**Kick-off: robot vacuum cleaner for online sale**

A house brand that sells only through its web shop wants a robot vacuum cleaner for flats and small houses. We plan on 60,000 a year. It will sell at about €200, so the packed unit may cost us €75.

**Where it works.** Dry indoor floors: hard floor and short carpet, with hair and grit. It must pass under furniture with 90 mm of clearance, measure no more than 370 mm across (bristles excluded), turn round in a corridor without catching the walls, and weigh less than 3 kg. It has to cross door sills of 15 mm.

**What it does.** One charge must clean a 120 m² floor and last 1.5 hours of ordinary cleaning. Ratings are 14.4 V, 35 W at full suction, and 2,500 Pa. It holds at least 0.3 litre and 0.15 kg of dust. It cleans right up to the skirting board, finds its own way, notices when it touches furniture, and doesn't drive down stairs.

**What it mates with.** The brand already has a charging dock. Its two contacts press up against the robot's underside, 74 mm apart, and give 19 V at 0.6 A. The same supply has a 5.5 × 2.1 mm plug, which must also charge the robot directly.

**Safety.** IEC 60335-2-2. With the dust container out, the standard test finger must not reach the fan.

**Parcels and returns.** It travels by courier in a single carton, so plan on a packed drop of 0.8 m with nothing broken or loose. A return costs us the margin on several sales. Owners must be able to clear hair from everything that turns on the floor, and change the filter and battery, with at most a screwdriver.

Processes and suppliers are open.

# The design

**What 90 mm and a 15 mm sill leave me**

Height comes first, because the sill wants a large wheel and the furniture wants a low body. With a 33 mm wheel radius, the edge of a 15 mm sill meets the tyre 57 degrees from its lowest point (cos⁻¹ 18/33), and the wheel needs a grip of tan 57° = 1.5 to walk up it. With a 28 mm radius that becomes 1.9. I take 33 mm and put lugs on the tyre to hook the edge.

Above the 66 mm wheel come its housing, a gap for leads, the deck and the lid, which bring the top to 76 mm. A laser turret for navigation would add about 20 mm and make 96 mm, over the limit, and it costs more. So a small camera looks up through a smoked inlay in the lid.

The body is round and the wheels sit on its diameter, so it turns within its own outline. A square nose of the same width would swing its corners to 233 mm from the centre, 68 mm outside its sides.

**Order from nose to tail**

The caster, battery, main roller, dust bin and fan lie in that order. From the front of the caster's pocket to the back of the fan is 144.5 + 152.5 = 297 mm, and with bumper, walls and sensors I reach 330 mm. The battery lies ahead of the axle, to balance the bin and fan behind it and keep weight on the single front caster.

I consider a bin that pulls out of the tail as a drawer. It would need its own catch against a parcel drop, and would push the fan into the middle. Instead the bin lifts out under the top lid. With the lid shut it can rise only 0.4 mm.

**Wheels that drop**

Each wheel sits on a gearcase that swings 23 degrees about a 4 mm pin, 64 mm ahead of the axle, so the wheel can drop 26 mm when the nose rides up. A 10 N spring pulls 41 mm above the pin: 10 × 41 / 64 = 6.4 N at the wheel, or about 7 N with the arm's own weight. I estimate 8 N of floor load per wheel, which keeps the arm on its upper stop in steady running. That is a thin margin: the pin lies 19 mm above the floor, so a push of 3.4 N at the tyre uses it up (3.4 × 19 / 64 = 1 N), and the body starts to rise.

For speed, 0.3 m/s over 1.5 hours with a 137 mm sweep is 222 m², so just over half of the path has to be fresh floor to finish 120 m². A brushed 370 motor through three spur stages (4.4 × 4 × 3.5 = 61.6) gives that speed at 87 rpm, with 0.14 N m continuous and 0.64 N m peak. The tyre slips at about 8 N × 0.8 × 33 mm = 0.21 N m, so in a short push grip is the limit and not the motor. Brushed motors in common sizes serve the cost aim, and the side brushes use the same motor pinion.

The steel axle runs in two ball bearings. With the whole 25 N robot on one wheel, 8.5 mm outside the nearer bearing, its 5 mm section sees 17 MPa. A sideways scrape at a friction of 0.8 adds 25 × 0.8 × 33 / 12.3 = 54 MPa. Where the hub's flats begin, the axle is only 3.5 mm thick and both together make (25 × 4 + 660) / 8.5 = 89 MPa. Even doubled for the notch there, that is under half of this steel's yield strength of about 400 MPa. The gearcases are glass-filled PA6 to hold their centres beside a warm motor. Acetal and plain PA6 gears alternate, so that every mesh pairs unlike plastics.

**A brush head that floats**

The roller's bristles bite 1 mm into the floor, so the head has to follow it. It swings on two pivots, and a 2.4 N spring holds it down. A sliding seal between this head and the fixed air duct would hold it back by friction. A rubber bellows joins them without any; I estimate its stiffness at 1 N per mm, still to be tested.

On a hard, level floor, head weight and spring press with about 5 N. At a friction of 0.4 and 21.6 mm radius that takes 0.043 N m, which is exactly the continuous rating of the 385 motor through 6.4:1. The peak is 0.24 N m, and the driver senses a jam by current.

Hair decides how the roller is held. Three dogs drive one end in a flared socket, so a finger unlatches the guard and the roller swings down and out. The caster's roller snaps out with its pin. The side brushes have one screw each. Their tufts reach 173 mm from the centre line against 166 mm for the bumper, so they sweep along the skirting.

**Air, and getting the bin past its seals**

The bought brushless blower is rated at 20 W and 2,500 Pa. The bin stands between two foam gaskets. With upright walls they would drag all the way down, so the bin's front slopes 8 degrees and the bin moves along the bisector, at 4 degrees. The gaskets are squeezed by 1.4 mm, and 1.4 / sin 4° = 20 mm, so they touch only in the last 20 mm. Two ribs in the well stop a bin that is turned round. A grille with 6 mm slots covers the fan's eye, 7 mm above the impeller.

**Touch and stairs**

At 0.3 m/s the robot carries 2.5 × 0.3² / 2 = 0.11 J. The bumper's leaf spring takes only about 2 N × 4 mm = 0.008 J, so solid ribs and the chassis edge take the rest. A switch on each side trips after about 2 mm. V-shaped slots let the bumper give 2.5 mm sideways and bring it back to the middle. Four infrared sensors look down, all ahead of the axle.

**Power and leads**

Four 18650 cells in series give 14.4 V and 2.6 Ah, or 37 Wh. The pads and the socket each feed the charger through a diode of their own. Leads to the rear run over the wheel housings, in a 3 mm gap between ribs. Those to the camera and keys lie in loops, so they can be plugged in while the top shell is raised. Only leads of one kind share a plug type and pin count.

**Making and building it**

At 60,000 a year, injection moulds pay for themselves and let bosses, ducts and snaps come with the walls. ABS suits the shells, for toughness and looks. Walls are about 2 mm with 0.55 degrees of draft, and slides form the vents and windows. Seals are die-cut foam, and the charging pads are stamped brass.

Almost everything goes into the chassis from above: sensors, wheel modules, brush head, inlet duct, side drives, fan and its duct, main board. Caster, charging pads and power switch go in from below. The top shell closes it and is screwed from below. Then come the bumper, bottom cover, battery and its door, roller, guard and side brushes, all of which come off again without opening the shell.

**Check against the brief**

- Width: met, 332 mm of the 370 allowed, over the bumper's rubbing band. Turning in a corridor: met by the round body; only bristles stand out.
- Height: met, 78 mm of the 90 available, at the lid's finger lift.
- Mass: estimated at 2.5 kg; to be weighed.
- 15 mm sill: to be tested. The bumper's lower edge is at 17 mm and a 30 degree ramp lifts the nose, but a sharp edge asks for more grip than rubber gives without the lugs hooking it. If they slip, the tyre needs lugs deeper than its present 1.5 mm.
- Short carpet: missed. A hard floor already takes the roller motor's whole continuous 0.043 N m, and carpet drags more.
- 1.5 hours: to be tested, as is the 120 m². It holds only if ordinary cleaning averages 24 W (37 / 24 = 1.5), with next to no reserve for an ageing pack, so before release it needs 18650 cells of more than 2.6 Ah. At 35 W the pack lasts about an hour.
- 14.4 V: met. 35 W and 2,500 Pa: by the rating of the bought parts; to be tested.
- Dust: met by volume, 0.32 litre against 0.3, ahead of the filter (37 × 56 × 162 mm, less 0.012 litre for the lid's finger pockets). Only about 0.24 litre lies below the inlet's sill, so how full it gets in use is to be tested; if dust stops there, the bin must grow. The 0.15 kg is met: with the bin's own weight, under 3 N on two latch barbs of 0.54 × 12 mm is about 0.2 MPa, and ABS bears about 40.
- Skirting: met along a wall that the robot follows within 7 mm; whether it does is to be tested, as are corners.
- Finding its way: to be tested with the camera.
- Touch: to be tested, including the return to the middle.
- Stairs: to be tested going forward. Nothing looks down behind the axle, so the robot may only reverse over floor that it has just crossed.
- Dock and plug: met in spacing, plug and power, with pads at 74 mm, a 5.5 × 2.1 socket and a charger that gives the pack 0.5 A × 16.8 V = 8.4 W of the supply's 11.4 W. The height of the dock's contacts has to be asked of the brand: the pads lie 9.7 mm above the floor.
- Test finger: slots of 6 mm stop the 12 mm finger, but not its tapered tip; that this ends short of the impeller is to be confirmed with the probe. The rest of IEC 60335-2-2 is to be tested.
- Parcel drop: to be tested. Only magnets hold the lid shut over the bin, so the carton must press on it; its padding is still to be worked out.
- Owner's service: met for filter, roller and caster without a tool, and for side brushes and battery with a screwdriver. Missed at the drive wheels: their hubs stay on the axles, so hair there has to be cut and picked out from below, which takes more than a screwdriver. Before release the wheels must be made to come off from below with a screwdriver. The room for that has to be worked out: even with the wheel dropped, its upper half stays in the housing with less than 2 mm beside the tyre, and a hub has to slide 12 mm to leave its axle.
- €75: not costed; parts and moulds have to be priced before release. The camera, brushed motors, shared pinion and moulded snaps serve it.

Three weak spots remain: the suspension's margin is only about 1 N and a hard push uses it up (a softer spring has to be worked out, against the grip it costs a dropped wheel), the roller motor has no continuous margin on a hard floor and so nothing left for carpet, and the ABS hub's seat on the axle flats sees an estimated 30 MPa at motor stall, still to be tested; if it gives, the driver must limit the wheel motor's current. Short carpet is part of the job, so before release the roller needs a motor with a higher continuous torque, chosen once its drag on carpet has been measured; that may cost room and running time, so the 1.5 hours must be tested with that motor in place. None of the changes to roller motor, drive wheels and battery cells is in the model yet: it still has the 385 roller motor, hubs that stay on their axles and 2.6 Ah cells.

design.py (build123d, millimetres) builds the pieces and their assembly, and ends with product, the parts list, where each made piece names the folder of its shop programs. Its other words: bodies: what moves as one, the first standing still; joins: how the copies of a body hold; joints: a tree, each at 0 in the pose drawn; stops: copies that meet at the end of a range; couples: gears, screws, belts and cables; followers: pushed along until they touch; rolls: how it runs on the floor; springs: their two ends; cables: drawn only; order: each copy with the way it comes from, and how far; show: about six seconds of the product at work; along: threaded on before the wire is fixed; bends: pressed aside as the other moves; limbs: a latch, tab or flap that bends as part of its piece; yearly: how many are made in a year; spec: the ratings, loads, sizes and flows of such a product; drives: what moves each axis; tools: tool points with their payload. Part 1 of 4:

FILE: design.py
"""+y is forward, +x its right, the origin on the floor under the centre."""
from math import acos, atan2, cos, degrees, hypot, pi, radians, sin, sqrt, tan

from build123d import *

DRAFT = 0.55
WALL = 2
BEARING_FIT = 0.008
LAND = 2.8

# Body
R = 165
TOP, DECK, UNDER = 76, 73.8, 71.8              # glossy top; top and underside of the deck below it
BELLY, FLOOR, WAIST, SHOULDER = 10, 12, 21, 72
GLOSS_R, GROOVE_R, GROOVE_Z, CREST_R, RIM_R, SHOULDER_R = 150, 151.5, 72.3, 155.5, 159, 164.5
SHELL_END, BUMPER_END, BUMPER_TRAVEL = -3, 5, 4
SEAM_Y, SEAM = 84, 0.6
OVAL_R, OVAL_LENGTH, OVAL_DEPTH, SMOOTH_R, OVAL_RIBS = 30, 60, 1.2, 18, 5
KEY_R, RING_R, KEY_HOLE_R = 12.3, 14.2, 15.1
LIFT_WIDTH, LIFT_RISE, LIFT_LENGTH = 28, 2, 16
VENT_TOP, VENT_PITCH, VENT_HEIGHT, VENT_GROOVE = 62, 5, 2, 0.8
# Each row of slots, in degrees from the tail: end of the middle field, then both ends of the inner and the outer slot
VENT_ROWS = [(7.8, 11, 14.5, 17.6, 34.3), (9.6, 12.6, 17.8, 20.6, 36.3), (10.7, 13.7, 20.5, 23.2, 37.2), (11.5, 14.5, 22.6, 25.4, 37.4),
             (12, 15, 24.6, 27.4, 37.2), (12.3, 15.3, 26.2, 29.1, 36), (12.4, 15.5, 27.7, 30.6, 33.9)]
OBLONG_WIDTH, OBLONG_HEIGHT, OBLONG_Z, OBLONG_CLEAR = 20, 7, 33, 4.3
BAND_Z, BAND_HEIGHT, BAND_RISE, BAND_END = 27, 10, 1.8, 15
SIDE_WINDOW = (67, 80, 40, 50)                 # degrees from the nose, and heights
FRONT_WINDOW = (48, 42, 54)

# Chassis
BELLY_R, FRONT_R, FRONT_WALL, LEDGE_Z = 154, 152.8, 2.6, 68.8
RAMP, NOSE_Z, LIP_Z, NOSE_END = 30, 17, 9, 44  # the nose rides up a 15 mm sill: its ramp's angle, top and foot, and where it runs out at the sides
TOWERS, TOWER_Z = [(119, 78), (142, -45), (98, -110)], 60
BIN_X, BIN_FRONT, BIN_BACK, BIN_TOP, BIN_SLOPE, WELL_PLAY, WELL_WALL = 83, -24.4, -82.3, 70, 8, 0.2, 2.6
INLET, OUTLET = (36, 55.5, 65), (60, 47, 65)   # half width and heights of the bin's two windows
INLET_FLAP, INLET_EAR_X, INLET_EAR_Y, WEDGE_X = (76, 14.6, 0.5), 47.3, -20.5, 53
BIN_Y, BIN_LATCH, BIN_LATCH_DROP = (BIN_FRONT + BIN_BACK) / 2, 12, 11
FILTER, FILTER_FRAME, FILTER_SEAL = (128, 54, 10), 4, 4
# All five seals are of soft, half-closed EPDM foam, which presses with 4 kPa as it is squeezed here, 26 to 31%
GASKET_THICK, GASKET_GAP, GASKET_LAND, FAN_GASKET, LID_SEAL, LID_GAP = 5, 3.6, 5, (46, 34, 5), 2, 1.4
PACK, PACK_Y, DOOR_Z, DOOR_SCREW_X = (69, 37, 37), 79.5, 13.4, 42
BOARD_Z, BOARD_POSTS, BOARD_X, BOARD_BACK, BOARD_R, BOARD_THICK = 56, [(46, 68), (43, 126)], 70, 63, 141, 1.6
PACK_LEAD, PACK_CONTACTS = (-26, 73), (14, 5)
EYE_ANGLES, EYE_R, EYE_Z, EYE_BOARD = (-35, -9, 9, 35, 74), 143, 43, (20, -6.5, 10)
CLIFF_ANGLES, CLIFF_R, CLIFF_Z, CLIFF, CLIFF_EAR, CLIFF_SEAT = (-67.5, -14, 14, 67.5), 144.5, 17, (14, 7, 9), 6.8, 5
HOMING_X, HOMING_Y, HOMING_Z, RECEIVER_Y = 4, 138.5, 48, -156.8     # the dock receivers: a pair in the nose and one in the tail
BUMP_ANGLE, BUMP_R, BUMP_Z = 29, 146.5, 33
PUSHER_X, PUSHER_TIP, PUSHER_ROOT, PUSHER_THICK = 64.1, 144.6, 150, 1.2     # the bumper's ribs that press the switches' levers
MICROSWITCH, SWITCH_HOLES = (12.8, 5.8, 6.5), [(-3.25, 1.5), (3.25, 1.5)]
STOP_Y, STOP_THICK, BUMPER_SWAY = 9.5, 2.4, 2.5     # the ribs on which the bumper ends its travel, and its travel to each side
TONGUE_X, TONGUE_Y, TONGUE_Z, TONGUE_WIDTH, SLOT_ROOT = 62, 128, NOSE_Z, 17, 0.4
STRIP_ANGLES, STRIP_SCREW_R, STRIP_BOSS_Z = (-60, -24, 24, 60), 160.4, 31
LEAF_Y, LEAF_Z, LEAF_SCREW_Y, LEAF_THICK, LEAF_WIDTH, LEAF_FLAT, LEAF_WING, LEAF_ANGLE, LEAF_BEND_R, LEAF_TAB = 153, 38, 147.5, 0.3, 8, 9, 35, 5.9, 1.3, 10
PAD_X, PAD_Y, PAD, PAD_THICK, PAD_TAB, PAD_BEND_R = 37, 113, 16, 0.3, 5, 0.4
ROCKER_AT, ROCKER_Z, SPEAKER_AT, JACK_Y, JACK_Z = (-112, -76), 16, (-62, -116), -13, 45
JACK_FACE, JACK_BACK = -162.2, -160.2
FAN_Y, FAN_R, FAN_TOP, FAN_EAR_R, FAN_EAR_ANGLES, FAN_EAR_Z = -119.5, 33, 40, 39, (30, 150, 220), 24
DUCT_Y, DUCT_END, DUCT_Z = -86.3, -146, 56
GRILLE_D, GRILLE_BAR, GRILLE_PITCH = 34, 1.6, 7.6
REED_AT = (76, -88)
COVER_Z, COVER_R, COVER_NOSE_R, COVER_SCREWS = 7.6, 152, 137.2, [(30, 128), (40, 47), (141, 22), (128, -56), (46, -135)]
GATE_PAD, FINGER_POCKET = (0, -36), (22, 54, 20)    # the pocket ahead of the brush guard: its width, front and height
FLOOR_RIBS, RIB_TOP = [((85, -48), (137, -47)), ((85, -58), (124, -56)), ((80, -84), (95, -106)), ((46, -85), (46, -101))], 24
DECK_RIBS = [((20, -90), (20, -104)), ((72, -96), (72, -124)), ((104, -104), (138, -50)), ((106, -60), (106, -90))]

# Lid, keys and camera
HINGE_X, HINGE_Y, HINGE_Z, HINGE_PIN, HINGE_THICK, LID_OPEN = 95, 98, 69.5, 4, 10, 100
PANEL_SCREWS = [(side * HINGE_X + k * 10.2, 87.4) for side in (1, -1) for k in (1, -1)] + [(0, 134)]
LID_MAGNET = (45, -128)
KEY_BOARD_Z, KEY_BOARD, KEY_SCREW_X, KEY_PITCH, KEY_TRAVEL, TACT_HEIGHT = 68, (50, 36), 20.5, 13, 0.3, 3.1
KEY_PIN, KEY_PIVOT_Z, KEY_ROCK, RING_STEP_Z = 2.4, 69.2, 2.3, 70.6
CAMERA_Y, CAMERA_Z, CAMERA_TILT, CAMERA_SCREW_X, CRADLE_Z = 37.5, 60, 40, 18, 66

# Wheel modules. A stage is (module, teeth of the pinion, teeth of the wheel).
TRACK, TYRE_R, TYRE_WIDTH, HUB_R, LUGS = 240, 33, 16, 28, 24
WHEEL_STAGES = [(0.5, 10, 44), (0.6, 12, 48), (0.8, 12, 42)]
SHIFT, BACKLASH = 0.4, 0.15                    # in modules
CASE_X, CASE_DEPTH, CASE_FLOOR = 94, 15, 2.4
PIVOT, HORN, DROP_ANGLE = (64, -14), (64, 27), 23      # forward and up from the axle
CASE_SCREWS = [HORN, (-22.8, 0), (43, -18.6)]
HOOD_Z, HOOD_TOP, HOOD_SCREWS = 15, 68.8, [(119.5, 48), (135.5, -15), (110, -41.5)]
HOOD_GATE = (112, 8)
PIVOT_FROM, PIVOT_LENGTH, PIVOT_BOSS, PIVOT_BORE = 86, 36, 4.4, 4.08
SPRING_X, SPRING_POST_Y, SPRING_POST, SPRING_POST_Z, SPRING_D, SPRING_WIRE = 100.5, -30, 4.8, 63.6, 7, 0.8
KERB_X, KERB_FRONT, KERB_TOP = (90.6, 95.6, 105.4, 119, 126), 20, 71.6     # the leads run between these ribs on the roof
DROP_SWITCH_AT = (110, 35.9, 61.5)
AXLE_SEAT, AXLE_SEAT_FLAT, AXLE_END, AXLE_END_FLAT, AXLE_HUB, AXLE_CLIP, AXLE_TIP = 5.6, 2.1, 5, 1.75, 22, 32, 34

# Main brush
ROLLER_Y, ROLLER_Z, ROLLER_R, CORE_R, CORE_FROM, CORE_TO = 8, 20.5, 21.6, 9.5, -75.5, 62.5     # bristles and flaps bite 1 mm into the floor
ROLLER_STAGES, ROLLER_LINE = [(0.6, 12, 48), (0.8, 20, 32)], 58
TUNNEL_R, TUNNEL_FROM, TUNNEL_TO, SKIRT_Z = 22.2, -84, 71, 7
BAY_X, BAY_Y, BAY_TOP, NECK_BACK, NECK_FRONT, MOUTH = 38, -19.1, 45, -16.2, 2.8, 18.3
BELLOWS_HEIGHT, BELLOWS_FOLD = INLET[1] - WALL - BAY_TOP, 4.2
FLOAT_Y, FLOAT_Z, FLOAT_X, FLOAT_DOWN, FLOAT_UP, CAP_PITCH = 47, 34, 18.5, -2.5, 4, 11
FLOAT_SPRING_AT, FLOAT_SPRING_D, FLOAT_SPRING_WIRE = (0, 13), 9, 0.6
LATCH_X, LUG_X, LUG_Y, EAR_REACH, ROLLER_SWING = 50, 58.5, -20.5, 25.4, 10
DOG_R, DOG_ROOT, DOG_ARC, DOG_TIP, DOG_CROWN, DOG_LAND, SOCKET_DEPTH = 3.95, 2.2, 55, -14, -11.3, 2.6, 6     # the three dogs that drive the roller
GUARD_NOSE = (38.3, 8.4)                       # the top of the guard's ramp
DRIVE_SCREWS = [(20.8, 19.4), (54, 0), (2, -18.4)]     # along and across the line of the gears

# Side brushes and caster
SIDE_X, SIDE_Y, SIDE_LIFT, SIDE_STAGE, SIDE_TOP, SIDE_REACH, SIDE_SQUARE, SIDE_SEAT = 95, 92, 5.5, (0.5, 10, 56), 23.5, 78, 4.2, 5.4
SIDE_SCREW, SIDE_EAR, SIDE_POCKET = (15, 18.8), (26, 20.5), (13, 21)
CASTER_Y, CASTER_TRAIL, CASTER_R, FORK_R, FORK_KEEL, FORK_TOP, SOCKET_TOP = 124, 6, 10, 19.5, 3, 24, 35

# Pilot holes for thread-forming screws of 2.9 and 2.2, and their clearance holes
PILOT, SMALL_PILOT, CLEAR, SMALL_CLEAR = 2.3, 1.75, 3.2, 2.5


def centres(stage):
    return stage[0] * (stage[1] + stage[2]) / 2


SECOND_AT = centres(WHEEL_STAGES[2])
FIRST_AT = SECOND_AT + centres(WHEEL_STAGES[1])
MOTOR_AT = FIRST_AT + centres(WHEEL_STAGES[0])
IDLER_AT = centres(ROLLER_STAGES[1])
ROLLER_MOTOR_AT = IDLER_AT + centres(ROLLER_STAGES[0])
SIDE_STEP = centres(SIDE_STAGE)
PIVOT_Y, PIVOT_Z, SPRING_Z = PIVOT[0], TYRE_R + PIVOT[1], TYRE_R + HORN[1]
SPRING_FROM, SPRING_TO = SPRING_POST_Y + SPRING_POST / 2, HORN[0] - 2.6
SPRING_LENGTH = SPRING_TO - SPRING_FROM
WHEEL_MID = TRACK / 2 - CASE_X
INLET_Z = (INLET[1] + INLET[2]) / 2
# The bin's sloping front at the middle of its inlet; z points into the bin
BIN_FACE = Plane((0, BIN_FRONT + 0.55 - (BIN_TOP - INLET_Z) * tan(radians(BIN_SLOPE)), INLET_Z), x_dir=(1, 0, 0), z_dir=(0, -cos(radians(BIN_SLOPE)), sin(radians(BIN_SLOPE))))


def both(*points):
    """The points and their mirror images on the robot's left."""
    return [(side * x, y) for x, y in points for side in (1, -1)]


def polar(r, angle, about=(0, 0)):
    return about[0] + r * cos(radians(angle)), about[1] + r * sin(radians(angle))


def at_rim(angle, r, z=0):
    """A place so many degrees to the right of the nose, with its y pointing outward."""
    return Rot(0, 0, -angle) * Pos(0, r, z)


def on_rim(angles, r):
    return [polar(r, 90 - angle) for angle in angles]


def wall_r(z):
    """The inside of the rear wall and of the bumper at that height."""
    return R - WALL - (R - SHOULDER_R) * (z - WAIST) / (SHOULDER - 1 - WAIST)


def discs(d, places=((0, 0),)):
    with BuildSketch() as sketch:
        with Locations(*places):
            Circle(d / 2)
    return sketch.sketch


def oblongs(width, height, places=((0, 0),), corner=0):
    with BuildSketch() as sketch:
        with Locations(*places):
            RectangleRounded(width, height, corner) if corner else Rectangle(width, height)
    return sketch.sketch


def span(x0, x1, y0, y1, corner=0):
    return oblongs(abs(x1 - x0), abs(y1 - y0), [((x0 + x1) / 2, (y0 + y1) / 2)], corner)


def outline(points, corner=0):
    turn = sum(a[0] * b[1] - a[1] * b[0] for a, b in zip(points, [*points[1:], points[0]]))
    with BuildSketch() as sketch:
        Polygon(*(points if turn > 0 else points[::-1]), align=None)
        if corner:
            fillet(sketch.vertices(), corner)
    return sketch.sketch


def belt(a, ra, b, rb):
    """Two circles and the tangents between them."""
    way, spread = degrees(atan2(b[1] - a[1], b[0] - a[0])), degrees(acos((ra - rb) / hypot(b[0] - a[0], b[1] - a[1])))
    a1, a2, b1, b2 = (polar(r, way + side * spread, c) for c, r in ((a, ra), (b, rb)) for side in (1, -1))
    with BuildSketch() as sketch:
        with BuildLine():
            ThreePointArc(a1, polar(ra, way + 180, a), a2)
            Line(a2, b2)
            ThreePointArc(b2, polar(rb, way, b), b1)
            Line(b1, a1)
        make_face()
    return sketch.sketch


def dee(d, flat):
    with BuildSketch() as sketch:
        Circle(d / 2)
        with Locations((0, flat + d / 2)):
            Rectangle(d, d, mode=Mode.SUBTRACT)
    return sketch.sketch


def teeth(stage, which):
    """Involute teeth of a stage's pinion (1) or wheel (2), one tooth on +x. Small pinions are shifted out, their wheels in."""
    module, count, pressure = stage[0], stage[which], radians(20)
    shift = SHIFT * (stage[1] < 17) * (1 if which == 1 else -1)
    pitch = module * count / 2
    base, root, tip = pitch * cos(pressure), pitch + module * (shift - 1.25), pitch + module * (shift + 0.95)

    def half(r):
        angle = acos(min(base / r, 1))
        return degrees((pi / 2 + 2 * shift * tan(pressure) - BACKLASH / 2) / count + tan(pressure) - pressure - tan(angle) + angle)

    foot = max(base, root)
    radii = (foot, (2 * foot + tip) / 3, tip)
    edges = []
    for k in range(count):
        mid, following = 360 * k / count, 360 * (k + 1) / count
        rising, falling = ([polar(r, mid + side * half(r)) for r in radii] for side in (-1, 1))
        gap = [polar(root, mid + half(foot)), polar(root, following - half(foot))]
        gap = [falling[0], *gap, polar(foot, following - half(foot))] if foot > root else gap
        edges += [Edge.make_three_point_arc(*rising), Edge.make_line(rising[2], falling[2]), Edge.make_three_point_arc(*falling[::-1]), *map(Edge.make_line, gap, gap[1:])]
    return Face(Wire(edges))


def drafted(sketch, z0, z1, angle=DRAFT, plane=Plane.XY):
    """The sketch, drawn at z0 and narrowing toward z1."""
    solids = []
    for face in sketch.faces():
        solid = Solid.extrude(Pos(0, 0, z0) * face, (0, 0, z1 - z0))
        if angle:
            walls = [f for f in solid.faces() if abs(f.normal_at().Z) < 0.5]
            solid = solid.draft(walls, Plane((0, 0, z0), z_dir=(0, 0, z1 - z0)), angle)
        solids.append(plane.location * solid)
    return solids


def grow(sketch, z0, z1, angle=DRAFT, plane=Plane.XY):
    add(drafted(sketch, z0, z1, angle, plane))


def sink(sketch, z0, z1, angle=DRAFT, plane=Plane.XY):
    add(drafted(sketch, z0, z1, angle, plane), mode=Mode.SUBTRACT)


def pierce(sketch, z0, z1, plane=Plane.XY):
    sink(sketch, z0, z1, 0, plane)


def cored(d, places, mouth, end):
    """A hole for a pin or a bearing: to size over a short land at its far end, and drafted from there to its mouth."""
    land = end + (LAND if mouth > end else -LAND)
    pierce(discs(d, places), end, land)
    sink(discs(d, places), land, mouth, -1)


def ribs(lines, thick):
    return Sketch() + [belt((side * a[0], a[1]), thick / 2, (side * b[0], b[1]), thick / 2) for a, b in lines for side in (1, -1)]


def turned(profile, arc=360, middle=90):
    """A profile of (r, z) turned about z; a part of a turn lies about that direction."""
    with BuildPart() as body:
        revolve(Plane.XZ * outline(profile), Axis.Z, arc)
    return body.part if arc == 360 else Rot(0, 0, middle - arc / 2) * body.part


def slab(points, plane=Plane.YZ, reach=R + 20):
    """An outline that runs across the whole robot."""
    return drafted(outline(points), -reach, reach, 0, plane)[0]


def mirrored(piece, plane):
    with BuildPart() as other:
        add(piece)
        mirror(about=plane, mode=Mode.REPLACE)
    return other.part


# ---------------------------------------------------------------- Skin

def behind_gap():
    return slab([(SHELL_END, TOP + 30), (SHELL_END, LEDGE_Z), (SHELL_END - 0.8, -10), (-R - 40, -10), (-R - 40, TOP + 30)], reach=R + 40)


def before_gap():
    return slab([(BUMPER_END + 0.8, TOP + 30), (BUMPER_END, BAND_Z), (BUMPER_END + 0.4, -10), (R + 40, -10), (R + 40, TOP + 30)], reach=R + 40)


def within_skin():
    """Ends ribs and pads half way through the wall."""
    return turned([(0, WAIST), (R - 1, WAIST), (SHOULDER_R - 1, SHOULDER - 0.5), (RIM_R, TOP - 1), (0, TOP - 1)])


def vent_slots(middle_field):
    with BuildSketch() as slots:
        for row, (middle, *outer) in enumerate(VENT_ROWS):
            z = VENT_TOP - row * VENT_PITCH
            parted = abs(z - OBLONG_Z) < VENT_PITCH
            right = [(OBLONG_CLEAR, middle)] * parted if middle_field else [outer[:2], outer[2:]]
            for a, b in right + [(-b, -a) for a, b in right] or [(-middle, middle)]:
                x0, x1 = R * sin(radians(a)), R * sin(radians(b))
                with Locations(((x0 + x1) / 2, z)):
                    SlotOverall(x1 - x0, VENT_HEIGHT)
    return slots.sketch


def floated(y, z, angle):
    """Where a point of the brush housing lies when that has risen by so many degrees."""
    return polar(hypot(y - FLOAT_Y, z - FLOAT_Z), degrees(atan2(z - FLOAT_Z, y - FLOAT_Y)) - angle, (FLOAT_Y, FLOAT_Z))


def hinge_slots():
    return drafted(oblongs(HINGE_THICK + 0.6, 45, both((HINGE_X, HINGE_Y - 17))), DECK, HINGE_Z - HINGE_PIN / 2 - WALL)


def make_top_shell():
    back = [(0, DECK), (GLOSS_R - 0.4, DECK), (GLOSS_R - 0.2, GROOVE_Z), (GROOVE_R, GROOVE_Z), (CREST_R, TOP), (RIM_R, TOP), (SHOULDER_R, SHOULDER), (R, WAIST),
            (wall_r(WAIST), WAIST), (wall_r(SHOULDER - 1), SHOULDER - 1), (RIM_R - 0.6, TOP - WALL), (CREST_R + 0.8, TOP - WALL), (GROOVE_R + 0.8, GROOVE_Z - WALL),
            (GLOSS_R - 2, GROOVE_Z - WALL), (GLOSS_R - 2.4, UNDER), (0, UNDER)]
    step = GROOVE_R - BUMPER_TRAVEL - 0.3
    front = [(0, DECK), (step, DECK), (step + 0.2, LEDGE_Z + WALL), (BELLY_R, LEDGE_Z + WALL), (BELLY_R, LEDGE_Z), (step - 1.8, LEDGE_Z), (step - 2, UNDER), (0, UNDER)]
    hinges, key_screws = both((HINGE_X, HINGE_Y)), both((KEY_SCREW_X, SEAM_Y))
    camera_screws = both((CAMERA_SCREW_X, CAMERA_Y + 3))
    with BuildPart() as shell:
        add(turned(back) & behind_gap())
        add(turned(front) - behind_gap())
        # The outer slots and the oblong go through the wall; the middle field is only grooved
        pierce(vent_slots(False) + oblongs(OBLONG_WIDTH, OBLONG_HEIGHT, [(0, OBLONG_Z)], 2.5), 120, R + 5, Plane.XZ)
        groove_floor = turned([(0, WAIST), (R - VENT_GROOVE, WAIST), (SHOULDER_R - VENT_GROOVE, SHOULDER), (0, SHOULDER)])
        add([groove - groove_floor for groove in drafted(vent_slots(True), 150, R + 5, 0, Plane.XZ)], mode=Mode.SUBTRACT)
        # The charging socket lies flush, in a pad
        add(drafted(span(-R, JACK_BACK + 0.24, JACK_Y - 7, JACK_Y + 7), TOP - WALL, JACK_Z - 8)[0] & within_skin())
        pierce(discs(10.6, [(JACK_Y, JACK_Z)]), -R - 5, JACK_FACE, Plane.YZ)
        pierce(discs(8.1, [(JACK_Y, JACK_Z)]), -R - 5, -R + 8, Plane.YZ)
        # Under the lid
        grow(discs(6.5, both(*TOWERS)), UNDER, TOWER_Z)
        sink(discs(PILOT, both(*TOWERS)), TOWER_Z, UNDER - WALL)
        grow(discs(5.2, key_screws), UNDER, KEY_BOARD_Z)
        grow(discs(5.2, camera_screws), UNDER, CRADLE_Z)
        pierce(discs(SMALL_PILOT, key_screws + camera_screws), CRADLE_Z, DECK)
        grow(discs(9.4, PANEL_SCREWS), UNDER, CRADLE_Z)
        sink(discs(5.9, PANEL_SCREWS), DECK, CRADLE_Z + WALL)
        pierce(discs(SMALL_CLEAR, PANEL_SCREWS), CRADLE_Z, DECK)
        grow(oblongs(HINGE_THICK + 12.4, 8.2, hinges, 1), UNDER, HINGE_Z - HINGE_PIN / 2 - WALL)
        sink(oblongs(HINGE_THICK + 8.8, HINGE_PIN + 0.35, hinges), DECK, HINGE_Z - HINGE_PIN / 2 - 0.1)
        add(hinge_slots(), mode=Mode.SUBTRACT)
        grow(discs(11.4, both(LID_MAGNET)), UNDER, UNDER - 1.8, 0)
        pierce(discs(8.1, both(LID_MAGNET)), DECK - 2.2, DECK)
        # The brush housing's upper stops and spring seat; keepers of both ducts and of the four microswitches
        crest_y, crest_z = floated(ROLLER_Y, ROLLER_Z, FLOAT_UP)
        grow(oblongs(2, 8, both((LATCH_X, crest_y))), UNDER, crest_z + TUNNEL_R + WALL)
        grow(discs(FLOAT_SPRING_D - 1.4, [FLOAT_SPRING_AT]) - discs(4, [FLOAT_SPRING_AT]), UNDER, UNDER - 3, 0)
        grow(oblongs(1.6, 12, both((12, FAN_Y))), UNDER, DUCT_Z + 10.75)
        grow(oblongs(1.3, 5, both((DROP_SWITCH_AT[0], DROP_SWITCH_AT[1] + 3))), UNDER, DROP_SWITCH_AT[2] + MICROSWITCH[0] / 2 + 0.1)
        grow(oblongs(5, 2.2, [at_rim(side * BUMP_ANGLE, BUMP_R + 3.5) for side in (1, -1)]), LEDGE_Z, BUMP_Z + MICROSWITCH[1] / 2 + 0.1)
        grow(oblongs(150, 1.5, [(0, NECK_BACK + 4)]), UNDER, INLET[2] + WALL + 0.1)
        grow(ribs(DECK_RIBS, 1.3), UNDER, UNDER - 4)
        pierce(bin_plan(1.3) + oblongs(2 * BIN_X + 15, BIN_LATCH + 7, [(0, BIN_Y)], 1), UNDER, DECK)
        pierce(discs(2 * RING_R + 0.6, [(0, SEAM_Y)]), UNDER, DECK)
        pierce(span(-13, 13, CAMERA_Y - 8, CAMERA_Y + 26, 4), UNDER, DECK)
    return shell.part


def oval(r):
    return belt((0, SEAM_Y - OVAL_LENGTH), r, (0, SEAM_Y), r)


def seam_side(side):
    """All that lies on one side of the seam. The lid's edge is bevelled below, to clear the panel as it rises."""
    edge, far = SEAM_Y + side * SEAM / 2, side * (R + 5)
    bevel = [(edge, TOP - OVAL_DEPTH), (edge - 0.9, DECK), (edge - 0.9, TOWER_Z)] if side < 0 else [(edge, TOWER_Z)]
    return slab([(edge, TOP + 5), *bevel, (far, TOWER_Z), (far, TOP + 5)])


def glossy_top(side):
    with BuildPart() as top:
        add(turned([(0, DECK), (GLOSS_R, DECK), (GLOSS_R, TOP), (0, TOP)]))
        fillet(top.edges().sort_by(Axis.Z)[-1], 1)
        add(seam_side(side), mode=Mode.INTERSECT)
        sink(oval(OVAL_R), TOP, TOP - OVAL_DEPTH, 0)
        pierce(discs(2 * KEY_HOLE_R, [(0, SEAM_Y)]), DECK, TOP)
    return top.part


def finger_lift(z):
    """A leaning cylinder that rises toward the lid's rear edge, its crest at height z where the lift begins."""
    r = (LIFT_WIDTH ** 2 / 4 + LIFT_RISE ** 2) / (2 * LIFT_RISE)
    way = Vector(0, -LIFT_LENGTH, LIFT_RISE).normalized()
    plane = Plane((0, -GLOSS_R + LIFT_LENGTH, z), x_dir=(1, 0, 0), z_dir=way)
    return drafted(discs(2 * r, [(0, -r)]), -4, LIFT_LENGTH + 4, 0, plane)[0]


def make_lid():
    with BuildPart() as lid:
        add(glossy_top(-1))
        add(finger_lift(TOP) & turned([(100, DECK), (GLOSS_R, DECK), (GLOSS_R, TOP + 5), (100, TOP + 5)]))
        add(finger_lift(DECK), mode=Mode.SUBTRACT)
        pierce(span(-13, 13, CAMERA_Y + 3, CAMERA_Y + 27, 6), DECK, TOP)
        pierce(oblongs(HINGE_THICK + 0.1, 21.1, both((HINGE_X, HINGE_Y - 27.5))), DECK, DECK + 0.6)
        pierce(discs(8.1, both(LID_MAGNET)), DECK, DECK + 1)
    return lid.part


def make_front_panel():
    with BuildPart() as panel:
        add(glossy_top(1))
        # Bosses, and keepers of the hinge pins
        grow(discs(5.4, PANEL_SCREWS), DECK, CRADLE_Z + WALL)
        pierce(discs(SMALL_PILOT, PANEL_SCREWS), CRADLE_Z, DECK + 0.5)
        grow(oblongs(1.4, HINGE_PIN - 0.2, both(*((HINGE_X + k * (HINGE_THICK / 2 + 2), HINGE_Y) for k in (1, -1)))), DECK, HINGE_Z + HINGE_PIN / 2 + 0.1)
    return panel.part


def inlay(side):
    top, pitch = TOP - 0.05, (OVAL_R - SMOOTH_R) / OVAL_RIBS
    with BuildPart() as plate:
        grow(oval(OVAL_R - 0.2), TOP - OVAL_DEPTH, top, 0)
        for k in range(OVAL_RIBS):
            pierce(oval(SMOOTH_R + k * pitch + 0.9) - oval(SMOOTH_R + k * pitch), top - 0.15, top)
        add(seam_side(side), mode=Mode.INTERSECT)
        pierce(discs(2 * KEY_HOLE_R, [(0, SEAM_Y)]), DECK, TOP)
    return plate.part


def make_lid_inlay():
    return inlay(-1)


def make_panel_inlay():
    return inlay(1)


def make_hinge_arm():
    """A goose neck about z. With the lid open, its spoke bears under the front panel's edge."""
    inner, outer, half, stop, back = 16.6, 21.4, HINGE_THICK / 2, -1.85, 2.95
    neck = (discs(2 * outer) - discs(2 * inner)) & span(-outer - 1, back, -outer - 1, 2.5)
    tab = outline([(-38, DECK + 0.6 - HINGE_Z), (-38, 1.5), (-29, 1.5), (-24.5, -0.3), (-20, -6), (-17, 0), (-17, DECK + 0.6 - HINGE_Z)])
    profile = neck + tab + span(stop, back, -inner - 1, 0) + discs(6.4) - discs(3, [(-20.8, 0.8)])
    with BuildPart() as arm:
        for way in (1, -1):
            grow(profile, 0, way * half)
            grow(discs(HINGE_PIN), way * half, way * (half + 4))
        chamfer([e for k in (0, -1) for e in arm.faces().sort_by(Axis.Z)[k].edges()], 0.4)
    return arm.part


def make_light_ring():
    with BuildPart() as ring:
        add(turned([(KEY_R + 0.4, TOP), (RING_R - 0.1, TOP), (RING_R, UNDER), (17, UNDER), (17.1, KEY_BOARD_Z), (15.4, KEY_BOARD_Z), (15.3, RING_STEP_Z), (KEY_R + 0.5, RING_STEP_Z)]))
        grow(oblongs(3, 1.2, both(*((RING_R + 0.2, side * (KEY_PIN / 2 + 0.68)) for side in (1, -1)))), RING_STEP_Z, KEY_BOARD_Z)  # cheeks for the cap's pins
    return ring.part


def make_key_cap():
    """A rocker: its two pins lie on the key board, so that it presses only one switch at a time."""
    with BuildPart() as cap:
        add(turned([(0, TOP), (KEY_R - 0.3, TOP), (KEY_R, TOP - 0.3), (KEY_R + 0.08, KEY_PIVOT_Z), (10.9, KEY_PIVOT_Z), (10.8, TOP - 1.6), (0, TOP - 1.6)]))
        grow(discs(2, [(0, KEY_PITCH / 2), (0, -KEY_PITCH / 2)]), TOP - 1.6, KEY_BOARD_Z + TACT_HEIGHT, 1)
        for way in (1, -1):
            grow(discs(KEY_PIN, [(0, KEY_PIVOT_Z)]), way * (KEY_R - 1), way * (KEY_R + 2.7), 0, Plane.YZ)
    return cap.part


def make_bumper():
    lip = GROOVE_Z - 1.2  # the lip slides under the front panel
    profile = [(R - 0.1, WAIST), (R, BAND_Z), (SHOULDER_R, SHOULDER), (RIM_R, TOP), (CREST_R, TOP), (GLOSS_R + BUMPER_TRAVEL + 0.2, DECK - 0.3), (GROOVE_R, GROOVE_Z + 0.2),
               (GROOVE_R, lip), (wall_r(lip), lip), (wall_r(WAIST), WAIST)]
    hollow = [(CREST_R, lip), (CREST_R + 1.4, TOP - WALL), (RIM_R - 0.6, TOP - WALL), (wall_r(lip), lip)]
    half = BAND_HEIGHT / 2
    band = [(R - 1, BAND_Z - half + 0.2), (R, BAND_Z - half + 0.2), (R + BAND_RISE - 0.3, BAND_Z - half + 2), (R + BAND_RISE, BAND_Z - 1.3),
            (R + BAND_RISE, BAND_Z + 1.3), (R + BAND_RISE - 0.3, BAND_Z + half - 2), (R - 0.2, BAND_Z + half - 0.2), (R - 1, BAND_Z + half - 0.2)]
    band_ends = drafted(belt((BAND_END + half, BAND_Z), half, (R + 10, BAND_Z), half), -R - 5, R + 5, 0, Plane.YZ)[0]
    bosses = on_rim(STRIP_ANGLES, STRIP_SCREW_R)
    reach = R * sin(radians(FRONT_WINDOW[0]))
    with BuildPart() as bumper:
        add(turned(profile) & before_gap())
        add(turned(hollow) - drafted(oblongs(7, 2 * R, [(x, 0) for x, _ in bosses]), lip, TOP, 0), mode=Mode.SUBTRACT)
        add(turned(band) & band_ends)
        lugs = oblongs(8, STOP_THICK, both((R - 5, STOP_Y + STOP_THICK + BUMPER_TRAVEL - (TOP - WALL - WAIST) * tan(radians(DRAFT)))))
        add(Compound(drafted(lugs, TOP - WALL, WAIST)) & within_skin())
        pierce(span(*(R * cos(radians(a)) for a in SIDE_WINDOW[:2]), *SIDE_WINDOW[2:], 3), R - 20, R + 5, Plane.YZ)
        sink(span(-reach, reach, FRONT_WINDOW[1] - 0.4, FRONT_WINDOW[2] + 0.4, 5), -R - 1, -100, plane=Plane.XZ)
        grow(discs(5.6, bosses), WAIST, STRIP_BOSS_Z, -DRAFT)
        pierce(discs(SMALL_PILOT, bosses), WAIST, STRIP_BOSS_Z - 1.5)
        pushers = Sketch() + [belt((x, PUSHER_TIP), PUSHER_THICK / 2, (x, PUSHER_ROOT), PUSHER_THICK / 2 + 0.1) for x in (PUSHER_X, -PUSHER_X)]
        grow(pushers, STRIP_BOSS_Z - 1, BUMP_Z + 2.5, 0)  # they stand on the two inner bosses
    return bumper.part


def pane(z0, z1, arc):
    with BuildPart() as glass:
        add(turned([(wall_r(z0), z0), (wall_r(z1), z1), (wall_r(z1) - 1.5, z1), (wall_r(z0) - 1.5, z0)], arc))
    return glass.part


def make_front_window():
    return pane(FRONT_WINDOW[1] - 3, FRONT_WINDOW[2] + 3, 2 * FRONT_WINDOW[0] + 3)


def make_side_window():
    return pane(SIDE_WINDOW[2] - 3, SIDE_WINDOW[3] + 3, SIDE_WINDOW[1] - SIDE_WINDOW[0] + 3)


def make_rear_window():
    return pane(OBLONG_Z - 6, OBLONG_Z + 6, 8.4)


def make_bumper_strip():
    inner = FRONT_R + BUMPER_TRAVEL  # a knock on the nose ends with this edge on the chassis
    skin = [(R - 0.1, WAIST), (R - 2.2, NOSE_Z), (inner, NOSE_Z)]
    bosses, tongues = on_rim(STRIP_ANGLES, STRIP_SCREW_R), both((TONGUE_X, TONGUE_Y))
    with BuildPart() as strip:
        add(turned([*skin, (inner, NOSE_Z + WALL), (R - 3.4, NOSE_Z + WALL), (R - 2.4, WAIST)]))
        add(slab([(BUMPER_END, 0), (BUMPER_END + 0.3, WAIST + 5), (R + 5, WAIST + 5), (R + 5, 0)]), mode=Mode.INTERSECT)
        grow(discs(7, bosses), NOSE_Z, WAIST)
        grow(oblongs(TONGUE_WIDTH, 36, both((TONGUE_X, TONGUE_Y + 12)), 3), TONGUE_Z, TONGUE_Z + WALL, 0)
        add(turned([*skin[:2], (0, NOSE_Z), (0, WAIST)]), mode=Mode.INTERSECT)
        sink(discs(4.5, bosses), NOSE_Z, WAIST - WALL)
        pierce(discs(SMALL_CLEAR, bosses), NOSE_Z, WAIST)
        # The slots let the bumper give sideways too; their V is steep above its root, so that the leaf spring slides it back to the middle
        for x, y in tongues:
            reach = [(0, 0.3), (SLOT_ROOT, 0.4), (BUMPER_SWAY, BUMPER_TRAVEL + 0.2), (-BUMPER_SWAY, BUMPER_TRAVEL + 0.2), (-SLOT_ROOT, 0.4)]
            pierce(Pos(x, y) * offset(outline(reach), 2.9, mode=Mode.PRIVATE), NOSE_Z, WAIST)
    return strip.part


def bent_strip(start, heading, steps, thick):
    """The edge view of a strip. Its right-hand face starts there; a step is a length, or (degrees to the left, inside radius)."""
    with BuildSketch() as view:
        with BuildLine():
            for offset in (0, thick):
                point, way = polar(offset, heading + 90, start), heading
                for step in steps:
                    if isinstance(step, tuple):
                        turn, side = step[0], 1 if step[0] > 0 else -1
                        r = step[1] + (thick - offset if turn > 0 else offset)
                        centre = polar(r, way + 90 * side, point)
                        to = polar(r, way - 90 * side + turn, centre)
                        ThreePointArc(point, polar(r, way - 90 * side + turn / 2, centre), to)
                        way += turn
                    else:
                        to = polar(step, way, point)
                        Line(point, to)
                    point = to
            Line(point, polar(thick, way - 90, point))
            Line(start, polar(thick, heading + 90, start))
        make_face()
    return view.sketch


LEAF_NECK, LEAF_FOOT, LEAF_WING_R = 2.5, 8, 3


def make_leaf_spring():
    """The middle of its back is on y = 0, the underside of its tab on z = 0."""
    top = -LEAF_BEND_R - LEAF_NECK
    with BuildPart() as leaf:
        grow(bent_strip((0, 0), 0, [LEAF_FLAT, (LEAF_ANGLE, LEAF_WING_R), LEAF_WING], LEAF_THICK), top - LEAF_WIDTH, top, 0)
        mirror(about=Plane.YZ)
        grow(bent_strip((LEAF_THICK, top), 90, [LEAF_NECK, (90, LEAF_BEND_R), LEAF_FOOT], LEAF_THICK), -LEAF_TAB / 2, LEAF_TAB / 2, 0, Plane.YZ)
        pierce(discs(CLEAR, [(0, LEAF_SCREW_Y - LEAF_Y)]), -1, 1)
    return leaf.part


# ---------------------------------------------------------------- Chassis

def hood_plan(inset=0, corner=4):
    """The outline of the right wheel housing."""
    x0, x1, x2, y0, y1, y2 = 89.2 + inset, 115.4 - inset, 131.6 - inset, -37.4 + inset, 37.4 - inset, 72.6 - inset
    return outline([(x0, y0), (x2, y0), (x2, y1), (x1, y1), (x1, y2), (x0, y2)], corner)


def with_left(sketch):
    return sketch + mirror(sketch, Plane.YZ, mode=Mode.PRIVATE)


def door_plan(grown=0):
    return oblongs(PACK[0] + 7 + 2 * grown, PACK[1] + 6 + 2 * grown, [(0, PACK_Y)], 2 + grown) + oblongs(2 * DOOR_SCREW_X + 8 + 2 * grown, 8 + 2 * grown, [(0, PACK_Y)], 3 + grown)


def bin_plan(grown=0):
    return span(-BIN_X - grown, BIN_X + grown, BIN_BACK - grown, BIN_FRONT + grown, 5 + grown)


def cover_plan(grown=0):
    return (discs(2 * (COVER_NOSE_R + grown)) + span(-R, R, -R, NOSE_END - 1.7 + grown)) & discs(2 * (COVER_R + grown))


def under_ramp(lift=0):
    """All that lies below the nose's ramp, lifted by that much."""
    slope, far = tan(radians(RAMP)), R + 5
    toe, end = FRONT_R - (NOSE_Z + lift) / slope, NOSE_END - (LIP_Z + lift) / slope
    return turned([(toe, 0), (far, 0), (far, (far - toe) * slope)]) & slab([(end, 0), (far + 5, 0), (far + 5, (far + 5 - end) * slope)])


def finger_pocket():
    width, front, height = FINGER_POCKET
    return drafted(span(-width / 2, width / 2, GUARD_NOSE[0] - 3.3, front), BELLY, height)[0]


def under_brackets(half):
    """The room below the inlet duct's brackets, which the mould reaches through the brush's opening."""
    return drafted(span(-half, half, BAY_Y - 2.4, BAY_Y + 4), BELLY, INLET[1] - 2 * WALL)[0]


FAN_EARS = [polar(FAN_EAR_R, angle, (0, FAN_Y)) for angle in FAN_EAR_ANGLES]
SIDE_EARS = both(*((SIDE_X - SIDE_EAR[0], SIDE_Y + side * SIDE_EAR[1]) for side in (1, -1)))
CAP_X, CAP_Z = FLOAT_X + 5.8, FLOAT_Z + 2.2
CAP_SCREWS = both(*((CAP_X, FLOAT_Y + side * CAP_PITCH / 2) for side in (1, -1)))
PACK_ROOF = DOOR_Z + PACK[2] + 0.4
CLIFFS = [at_rim(angle, CLIFF_R) for angle in CLIFF_ANGLES]
SPEAKER_HOLES = [SPEAKER_AT, *(polar(7, 60 * k, SPEAKER_AT) for k in range(6))]

def make_chassis():
    towers, posts, eyes = both(*TOWERS), both(*BOARD_POSTS), on_rim(EYE_ANGLES, EYE_R)
    tongues, hood_screws, door_screws = both((TONGUE_X, TONGUE_Y)), both(*HOOD_SCREWS), both((DOOR_SCREW_X, PACK_Y))
    cover_screws, cliffs, cliff_screws = both(*COVER_SCREWS), CLIFFS, on_rim(CLIFF_ANGLES, CLIFF_R - CLIFF_EAR)
    bumps = [at_rim(side * BUMP_ANGLE, BUMP_R + MICROSWITCH[2] / 2) for side in (1, -1)]
    caster, inner_r, tunnel = [(0, CASTER_Y)], FRONT_R - FRONT_WALL, TUNNEL_R + WALL
    brushes, brush_floor, (finger_width, finger_y, finger_z) = both((SIDE_X, SIDE_Y)), FLOOR + SIDE_LIFT, FINGER_POCKET
    rear, front = ROLLER_Y - tunnel - 2.1, ROLLER_Y + tunnel + 1.5
    with BuildPart() as chassis:
        # Tray, with the chamfer below the rear wall, the lip inside it and the wall behind the bumper
        grow(discs(2 * FRONT_R), WAIST, BELLY)
        add(turned([(0, BELLY), (BELLY_R, BELLY), (R, WAIST), (wall_r(WAIST) - 0.2, WAIST), (wall_r(WAIST) - 0.3, WAIST + 2.5), (0, WAIST + 2.5)])
            & slab([(SHELL_END - 0.8, WAIST + 3), (SHELL_END - 0.5, WAIST), (SHELL_END - 0.8, 0), (-R - 5, 0), (-R - 5, WAIST + 3)]))
        add(turned([(0, FLOOR), (BELLY_R - 0.8, FLOOR), (R - 3.9, WAIST - 1.1), (R - 3.8, WAIST + 3), (0, WAIST + 3)])
            & slab([(SHELL_END - 2.3, WAIST + 4), (SHELL_END - 2.6, BELLY), (-R - 5, BELLY), (-R - 5, WAIST + 4)]), mode=Mode.SUBTRACT)
        add(turned([(0, FLOOR), (inner_r - 0.1, FLOOR), (inner_r, WAIST), (inner_r, WAIST + 3), (0, WAIST + 3)]) - under_ramp(2.3), mode=Mode.SUBTRACT)
        grow((discs(2 * FRONT_R) - discs(2 * inner_r)) & span(-R, R, SHELL_END - 2, R), WAIST, LEDGE_Z)
        grow(with_left(span(FRONT_R - 1.8, wall_r(LEDGE_Z) - BUMPER_SWAY - 0.2, STOP_Y - STOP_THICK / 2, STOP_Y + STOP_THICK / 2)), WAIST, LEDGE_Z - 1)
        sink(oblongs(EYE_BOARD[0] + 1, 14, [at_rim(angle, FRONT_R - 2) for angle in EYE_ANGLES]), LEDGE_Z, EYE_Z)
        sink(oblongs(LEAF_TAB + 1, 14, [(0, FRONT_R)]), LEDGE_Z, LEAF_Z - 1.5)
        # Bin well and the guides of the fan duct
        grow(bin_plan(WELL_PLAY + WELL_WALL) - bin_plan(WELL_PLAY), FLOOR, UNDER - 0.1)
        grow(oblongs(4, 8, both((OUTLET[0] + 8.3, DUCT_Y - 0.7))) + oblongs(5, 3, both((OUTLET[0] + 5.5, DUCT_Y - 3.2))), FLOOR, UNDER - 1)
        sink(oblongs(2 * OUTLET[0] + 15.2, 2.9, [(0, DUCT_Y - 0.9)]), UNDER, OUTLET[1] - 6)
        sink(oblongs(2 * OUTLET[0] + 12.4, 6, [(0, BIN_BACK - 2)]), UNDER, OUTLET[1] - 6)
        # The inlet duct hangs in two slotted brackets; two wedges press the bin back, and stop one that is turned round
        grow(span(-INLET_EAR_X - 2.4, INLET_EAR_X + 2.4, BIN_FRONT + 1.5, INLET_EAR_Y + 3.5), FLOOR, UNDER - 1)
        add(under_brackets(LATCH_X + 6), mode=Mode.SUBTRACT)
        sink(oblongs(2 * (INLET[0] + GASKET_LAND + 2), 14, [(0, BIN_FRONT + 3)]), UNDER, INLET[1] - GASKET_LAND - 1)
        sink(oblongs(2 * INLET_EAR_X + 0.8, WALL + 0.6, [(0, INLET_EAR_Y)]), UNDER, INLET[1] - WALL)
        for wedge in drafted(oblongs(2.2, 14, both((WEDGE_X, BIN_FRONT - 5.5))), FLOOR, BIN_TOP - 8):
            add(wedge.split(BIN_FACE.offset(-WELL_PLAY), Keep.BOTTOM))
        sink(oblongs(8, BIN_LATCH + 7, both((BIN_X + 2, BIN_Y))), UNDER, BIN_TOP - BIN_LATCH_DROP - 10)
        pierce(discs(8, [(0, BIN_Y)]), FLOOR - 0.4, FLOOR)  # clears the bin's gate mark
        grow(oblongs(1.8, 3.6, [(REED_AT[0] + 2.5, REED_AT[1] + 1.5)]), FLOOR, 28)
        # Raised pockets, which are hollowed from below
        grow(door_plan(WALL + 0.2), FLOOR, DOOR_Z + WALL)
        grow(oblongs(PACK[0] + 5.6, PACK[1] + 5.6, [(0, PACK_Y)], 3), FLOOR, PACK_ROOF + WALL)
        grow(discs(2 * (FORK_R + 1 + WALL), caster), FLOOR, FORK_TOP + 1 + WALL)
        grow(discs(8.4, caster), FORK_TOP, SOCKET_TOP)
        grow(oblongs(TONGUE_WIDTH + 2 * BUMPER_SWAY + 4.4, 34, both((TONGUE_X, TONGUE_Y + 4.5)), 2) & discs(2 * inner_r + 2), FLOOR, TONGUE_Z + 4.4)
        add([Pos(x, y) * turned([(0, FLOOR), (SIDE_POCKET[1] + 0.7, FLOOR), (SIDE_POCKET[0] + 0.7, brush_floor), (0, brush_floor)]) & turned([(0, 0), (FRONT_R - 1, 0), (FRONT_R - 1, TOP), (0, TOP)])
             for x, y in brushes])
        grow(span(-finger_width / 2 - WALL, finger_width / 2 + WALL, front + 2.7, finger_y + 2.1), FLOOR, finger_z + WALL)
        grow(oblongs(30, 24, [ROCKER_AT], 3), FLOOR, ROCKER_Z + WALL)
        grow(with_left(hood_plan(-0.8, 4.8)), FLOOR, HOOD_Z)
        grow(discs(10, hood_screws), FLOOR, HOOD_Z)
        grow(discs(10.6, cover_screws), FLOOR, FLOOR + WALL)
        # Ribs, towers, posts and bosses
        grow(ribs(FLOOR_RIBS, 1.5), FLOOR, RIB_TOP)
        grow(discs(11.4, towers), FLOOR, TOWER_Z)
        grow(discs(7.6, posts), FLOOR, BOARD_Z)
        grow(discs(6.4, eyes), FLOOR, EYE_Z)
        grow(discs(7, [(0, LEAF_SCREW_Y + 0.6)]), FLOOR, LEAF_Z)
        grow(discs(6.4, SIDE_EARS), FLOOR, SIDE_TOP + SIDE_LIFT)
        grow(span(-HOMING_X - 3.5, HOMING_X + 3.5, HOMING_Y - 2.2, HOMING_Y + 0.21), FORK_TOP + 1 + WALL, HOMING_Z + 4)
        grow(span(-5, 5, RECEIVER_Y - 0.19, RECEIVER_Y + 2), FLOOR + 1.5, OBLONG_Z + 4)
        grow(discs(8, FAN_EARS), FLOOR, FAN_EAR_Z - 2.5)
        grow(discs(4.5, FAN_EARS), FAN_EAR_Z - 2.5, FAN_EAR_Z + 4.5)
        grow(discs(6.4, tongues), TONGUE_Z + 3, TONGUE_Z + 11)
        grow(discs(5.4, door_screws + cover_screws), FLOOR, WAIST - 0.5)
        grow(discs(6.4, CAP_SCREWS), FLOOR, CAP_Z)
        grow(oblongs(3, CAP_PITCH, both((CAP_X, FLOAT_Y))), FLOOR, CAP_Z)
        sink(oblongs(8, 4.3, both((CAP_X, FLOAT_Y))), CAP_Z, FLOAT_Z - 2.1)
        grow(with_left(span(LUG_X - 1, LUG_X + 1, BIN_FRONT + 1.5, rear - 0.05)), FLOOR, floated(LUG_Y, ROLLER_Z - 2, FLOAT_DOWN)[1])
        grow(oblongs(CLIFF[0] + 3.4, CLIFF[1] + 3.4, cliffs, 1) + discs(5, cliff_screws), FLOOR, CLIFF_Z + CLIFF_SEAT)
        grow(discs(31.4, [SPEAKER_AT]) - discs(28.2, [SPEAKER_AT]), FLOOR, FLOOR + 2.8, 0)
        grow(oblongs(2.6, 8, [place * Pos(x, -1.2) for place in bumps for x in (-6.4, 6.4)]), FLOOR, BUMP_Z + 3)
        grow(oblongs(MICROSWITCH[0], 2.6, [place * Pos(0, SWITCH_HOLES[0][1] - MICROSWITCH[2] / 2) for place in bumps]), FLOOR, BUMP_Z)
        # The rib that leads the exhaust to the vents
        grow(belt((FAN_R + 5, FAN_Y - 7), 1.2, (TOWERS[2][0] - 4, TOWERS[2][1] - 2), 1.2), FLOOR, FAN_TOP + 3)
        sink(oblongs(MICROSWITCH[0] + 2, 8, [place * Pos(0, 2) for place in bumps]), LEDGE_Z, BUMP_Z + 3)
        sink(oblongs(MICROSWITCH[0] + 0.3, 16, [place * Pos(0, 7.9 - MICROSWITCH[2] / 2) for place in bumps]), BUMP_Z + 3, BUMP_Z - MICROSWITCH[1] / 2)
        grow(discs(1.85, [place * Pos(x, y - MICROSWITCH[2] / 2) for place in bumps for x, y in SWITCH_HOLES]), BUMP_Z - MICROSWITCH[1] / 2, BUMP_Z, 0)
        sink(oblongs(CLIFF[0] + 0.3, CLIFF[1] + 0.3, cliffs), CLIFF_Z + CLIFF_SEAT, CLIFF_Z)
        # From below
        sink(door_plan(0.25), BELLY, DOOR_Z)
        sink(oblongs(PACK[0] + 1.6, PACK[1] + 1.6, [(0, PACK_Y)], 1), BELLY, PACK_ROOF)
        sink(discs(2 * (FORK_R + 1), caster), BELLY, FORK_TOP + 1)
        grow(discs(8, caster), FORK_TOP + 1, FORK_TOP + 0.1, 0)
        sink(oblongs(TONGUE_WIDTH + 2 * BUMPER_SWAY + 0.6, 40, both((TONGUE_X, TONGUE_Y + 9.5)), 1), BELLY, TONGUE_Z + WALL + 0.2)
        grow(discs(5.2, tongues), TONGUE_Z + WALL + 0.2, TONGUE_Z - 0.2, 0)
        sink(oblongs(26, 20, [ROCKER_AT], 1), BELLY, ROCKER_Z)
        sink(discs(7.4, towers), BELLY, TOWER_Z - WALL)
        sink(discs(4.4, posts), BELLY, BOARD_Z - 11)
        sink(discs(3.4, eyes), BELLY, EYE_Z - 8)
        sink(discs(3.2, CAP_SCREWS), BELLY, CAP_Z - 8)
        sink(discs(4.4, FAN_EARS), BELLY, FAN_EAR_Z - 4.5)
        sink(discs(6.4, hood_screws), BELLY, HOOD_Z - WALL)
        sink(discs(7.7, cover_screws), BELLY, FLOOR)
        sink(discs(3.6, [(0, LEAF_SCREW_Y + 1.1)]), BELLY, FORK_TOP + 1.5)
        add(finger_pocket(), mode=Mode.SUBTRACT)
        # The ramp, whose lip hides the bottom cover's edge, and the pockets in which the side brushes lie flush
        grow((discs(2 * COVER_R - 20) - cover_plan(0.3) - discs(2 * FORK_R + 3, caster) - oblongs(TONGUE_WIDTH + 2 * BUMPER_SWAY + 1.6, 40, tongues) - discs(9, towers)) & span(-R, R, NOSE_END + 10, R), BELLY, LIP_Z, 0)
        add(under_ramp(), mode=Mode.SUBTRACT)
        add([Pos(x, y) * turned([(0, LIP_Z), (SIDE_POCKET[1] + 1.5, LIP_Z), (SIDE_POCKET[0], brush_floor - WALL), (0, brush_floor - WALL)]) for x, y in brushes], mode=Mode.SUBTRACT)
        grow(discs(8, [GATE_PAD]), BELLY, LIP_Z, 0)
        # Openings for the wheels and the brush, then the holes
        sink(with_left(hood_plan(1.8, 2.2)), HOOD_Z, FLOOR)
        sink(with_left(hood_plan(1.9, 2.1) & span(0, R, -R, PIVOT_Y - 5)), HOOD_Z, BELLY)
        sink(span(TUNNEL_FROM - 3, 88.2, rear, front, 1) + span(-LATCH_X - 6, LATCH_X + 6, ROLLER_Y, front + 2.5, 1)
             + span(TUNNEL_TO - 1, 88.2, BAY_Y - 2, front + 4.5, 1), HOOD_Z, BELLY)
        sink(oblongs(CLIFF[0] - 2, CLIFF[1] - 2, cliffs), BELLY, CLIFF_Z)
        pierce(oblongs(PAD_TAB + 0.4, 1.2, [(x, y + side * (PAD / 2 + 0.3)) for x, y in both((PAD_X, PAD_Y)) for side in (1, -1)]) + discs(2.5, SPEAKER_HOLES), BELLY, FLOOR)
        pierce(discs(10.6, brushes), FLOOR, brush_floor)
        pierce(oblongs(19.2, 12.9, [ROCKER_AT]), ROCKER_Z, ROCKER_Z + WALL)
        pierce(oblongs(PACK_CONTACTS[0] + 0.2, PACK_CONTACTS[1] + 0.2, [PACK_LEAD]), PACK_ROOF, PACK_ROOF + WALL)
        pierce(discs(4.2, caster), FORK_TOP, SOCKET_TOP)
        pierce(discs(CLEAR, towers + hood_screws), BELLY, TOWER_Z)
        pierce(discs(PILOT, posts), BOARD_Z - 9.5, BOARD_Z)
        sink(discs(PILOT, SIDE_EARS), SIDE_TOP + SIDE_LIFT, brush_floor)
        pierce(discs(SMALL_PILOT, FAN_EARS), FAN_EAR_Z - 2.5, FAN_EAR_Z + 4.5)
        pierce(discs(SMALL_PILOT, cliff_screws), CLIFF_Z - 0.8, CLIFF_Z + CLIFF_SEAT)
        pierce(discs(PILOT, tongues), TONGUE_Z - 1, TONGUE_Z + 11)
        pierce(discs(PILOT, [(0, LEAF_SCREW_Y)]), FORK_TOP + 3.5, LEAF_Z)
        pierce(discs(SMALL_PILOT, eyes), EYE_Z - 6.5, EYE_Z)
        pierce(discs(SMALL_PILOT, CAP_SCREWS), CAP_Z - 6.5, CAP_Z)
        pierce(discs(SMALL_PILOT, cover_screws + door_screws), FLOOR, WAIST)
    return chassis.part


def make_bottom_cover():
    screws, brushes, nose = both(*COVER_SCREWS), both((SIDE_X, SIDE_Y)), GUARD_NOSE[0] + 2.2
    with BuildPart() as cover:
        grow(discs(2 * COVER_R), BELLY, COVER_Z, 0)
        chamfer(cover.faces().sort_by(Axis.Z)[0].edges(), 1.3)
        pierce(discs(2 * R) - cover_plan(), COVER_Z, BELLY)
        add(under_ramp(1), mode=Mode.SUBTRACT)
        grow(discs(7.4, screws), BELLY, FLOOR, 1)
        sink(discs(4.8, screws), COVER_Z, BELLY, 1)
        sink(discs(2 * SIDE_POCKET[1] + 7, brushes), COVER_Z, LIP_Z, 55)
        sink(discs(9, [GATE_PAD]), BELLY, LIP_Z - 0.3, 0)
        # Openings: wheels and main brush; battery, pads and caster; the rest
        pierce(with_left(hood_plan(1.4, 2.6) & span(0, R, -R, PIVOT_Y - 4.5)) + span(-CASE_X, CASE_X, BAY_Y - 2.5, nose) + oblongs(FINGER_POCKET[0], 30, [(0, FINGER_POCKET[1])]), COVER_Z, BELLY)
        pierce(door_plan(1) + span(-PAD_X - 10, PAD_X + 10, PACK_Y, PAD_Y + 9.5, 3) + discs(2 * FORK_R + 3, [(0, CASTER_Y)]), COVER_Z, BELLY)
        pierce(oblongs(28, 22, [ROCKER_AT], 2) + discs(2.5, SPEAKER_HOLES) + discs(2 * SIDE_POCKET[1] + 3.4, brushes), COVER_Z, BELLY)
        pierce(discs(SMALL_CLEAR, screws), BELLY, FLOOR)
    return cover.part


def make_battery_door():
    screws = both((DOOR_SCREW_X, PACK_Y))
    with BuildPart() as door:
        grow(door_plan(), BELLY, DOOR_Z)
        sink(oblongs(21, PACK[1] + 2, [(x, PACK_Y) for x in (-22.4, 0, 22.4)], 1.5), DOOR_Z, BELLY + 1.8)
        sink(discs(4.8, screws), BELLY, BELLY + 1.9)
        pierce(discs(SMALL_CLEAR, screws), BELLY, DOOR_Z)
    return door.part


PAD_LEG, PAD_FOLD = FLOOR - BELLY - 2 * PAD_BEND_R, 2.5


def charging_pad(ends):
    """The plate lies below z = 0; its two tabs pass up through the floor."""
    with BuildPart() as pad:
        grow(bent_strip((PAD / 2, -PAD_THICK), 0, [(90, PAD_BEND_R), *ends], PAD_THICK), -PAD_TAB / 2, PAD_TAB / 2, 0, Plane.YZ)
        mirror(about=Plane.XZ)
        grow(oblongs(PAD, PAD - 2, corner=1.5) + oblongs(PAD_TAB, PAD), -PAD_THICK, 0, 0)
    return pad.part


def make_charging_pad():
    return charging_pad([PAD_LEG, (90, PAD_BEND_R), PAD_FOLD])


# ---------------------------------------------------------------- Wheel modules
# Gearcase pieces: the axle is on z, which points outward from the motor's face; x is forward.

def case_plan(inset=0):
    return belt((0, 0), 20.8 - inset, (MOTOR_AT, 0), 15.6 - inset)


def horn_plan():
    return belt((HORN[0] - 7, HORN[1] - 15), 5.5, HORN, 4.5)


def lead_in(d, place, z, way):
    """Chamfers the mouth of a hole at height z, which opens that way."""
    add(Pos(*place, z) * turned([(0, -way * 0.4), (d / 2 - 0.1, -way * 0.4), (d / 2 + 0.3, 0), (0, 0)]), mode=Mode.SUBTRACT)


def make_right_gearcase():
    pins = [(FIRST_AT, 0), (SECOND_AT, 0)]
    with BuildPart() as case:
        grow(case_plan(), 0, CASE_DEPTH)
        grow(discs(8.6, [PIVOT]) + discs(5.2, CASE_SCREWS), 0, CASE_DEPTH)
        grow(horn_plan(), 0, CASE_FLOOR, 0)
        sink(case_plan(1.8), CASE_DEPTH, CASE_FLOOR)
        grow(discs(4.6, pins) + discs(12), CASE_FLOOR, 3, 0)
        grow(discs(12.6), 0, -2.2, 3)
        grow(discs(7.8, [PIVOT]), 0, -PIVOT_BOSS, 1)
        cored(8.97, [(0, 0)], 3, -1)  # seat of bearing 684
        sink(discs(7), -1, -2.2, 3)
        pierce(discs(1.98, pins), 0.9, 3)
        cored(PIVOT_BORE, [PIVOT], CASE_DEPTH, -PIVOT_BOSS)
        sink(discs(SMALL_PILOT, CASE_SCREWS), CASE_DEPTH, 0)
        pierce(discs(6.6, [(MOTOR_AT, 0)]) + discs(CLEAR, [(MOTOR_AT, 8.5), (MOTOR_AT, -8.5)]), 0, CASE_FLOOR)  # face of a 370 motor
        lead_in(9, (0, 0), 3, 1)
        lead_in(4.7, PIVOT, CASE_DEPTH, 1)
    return case.part
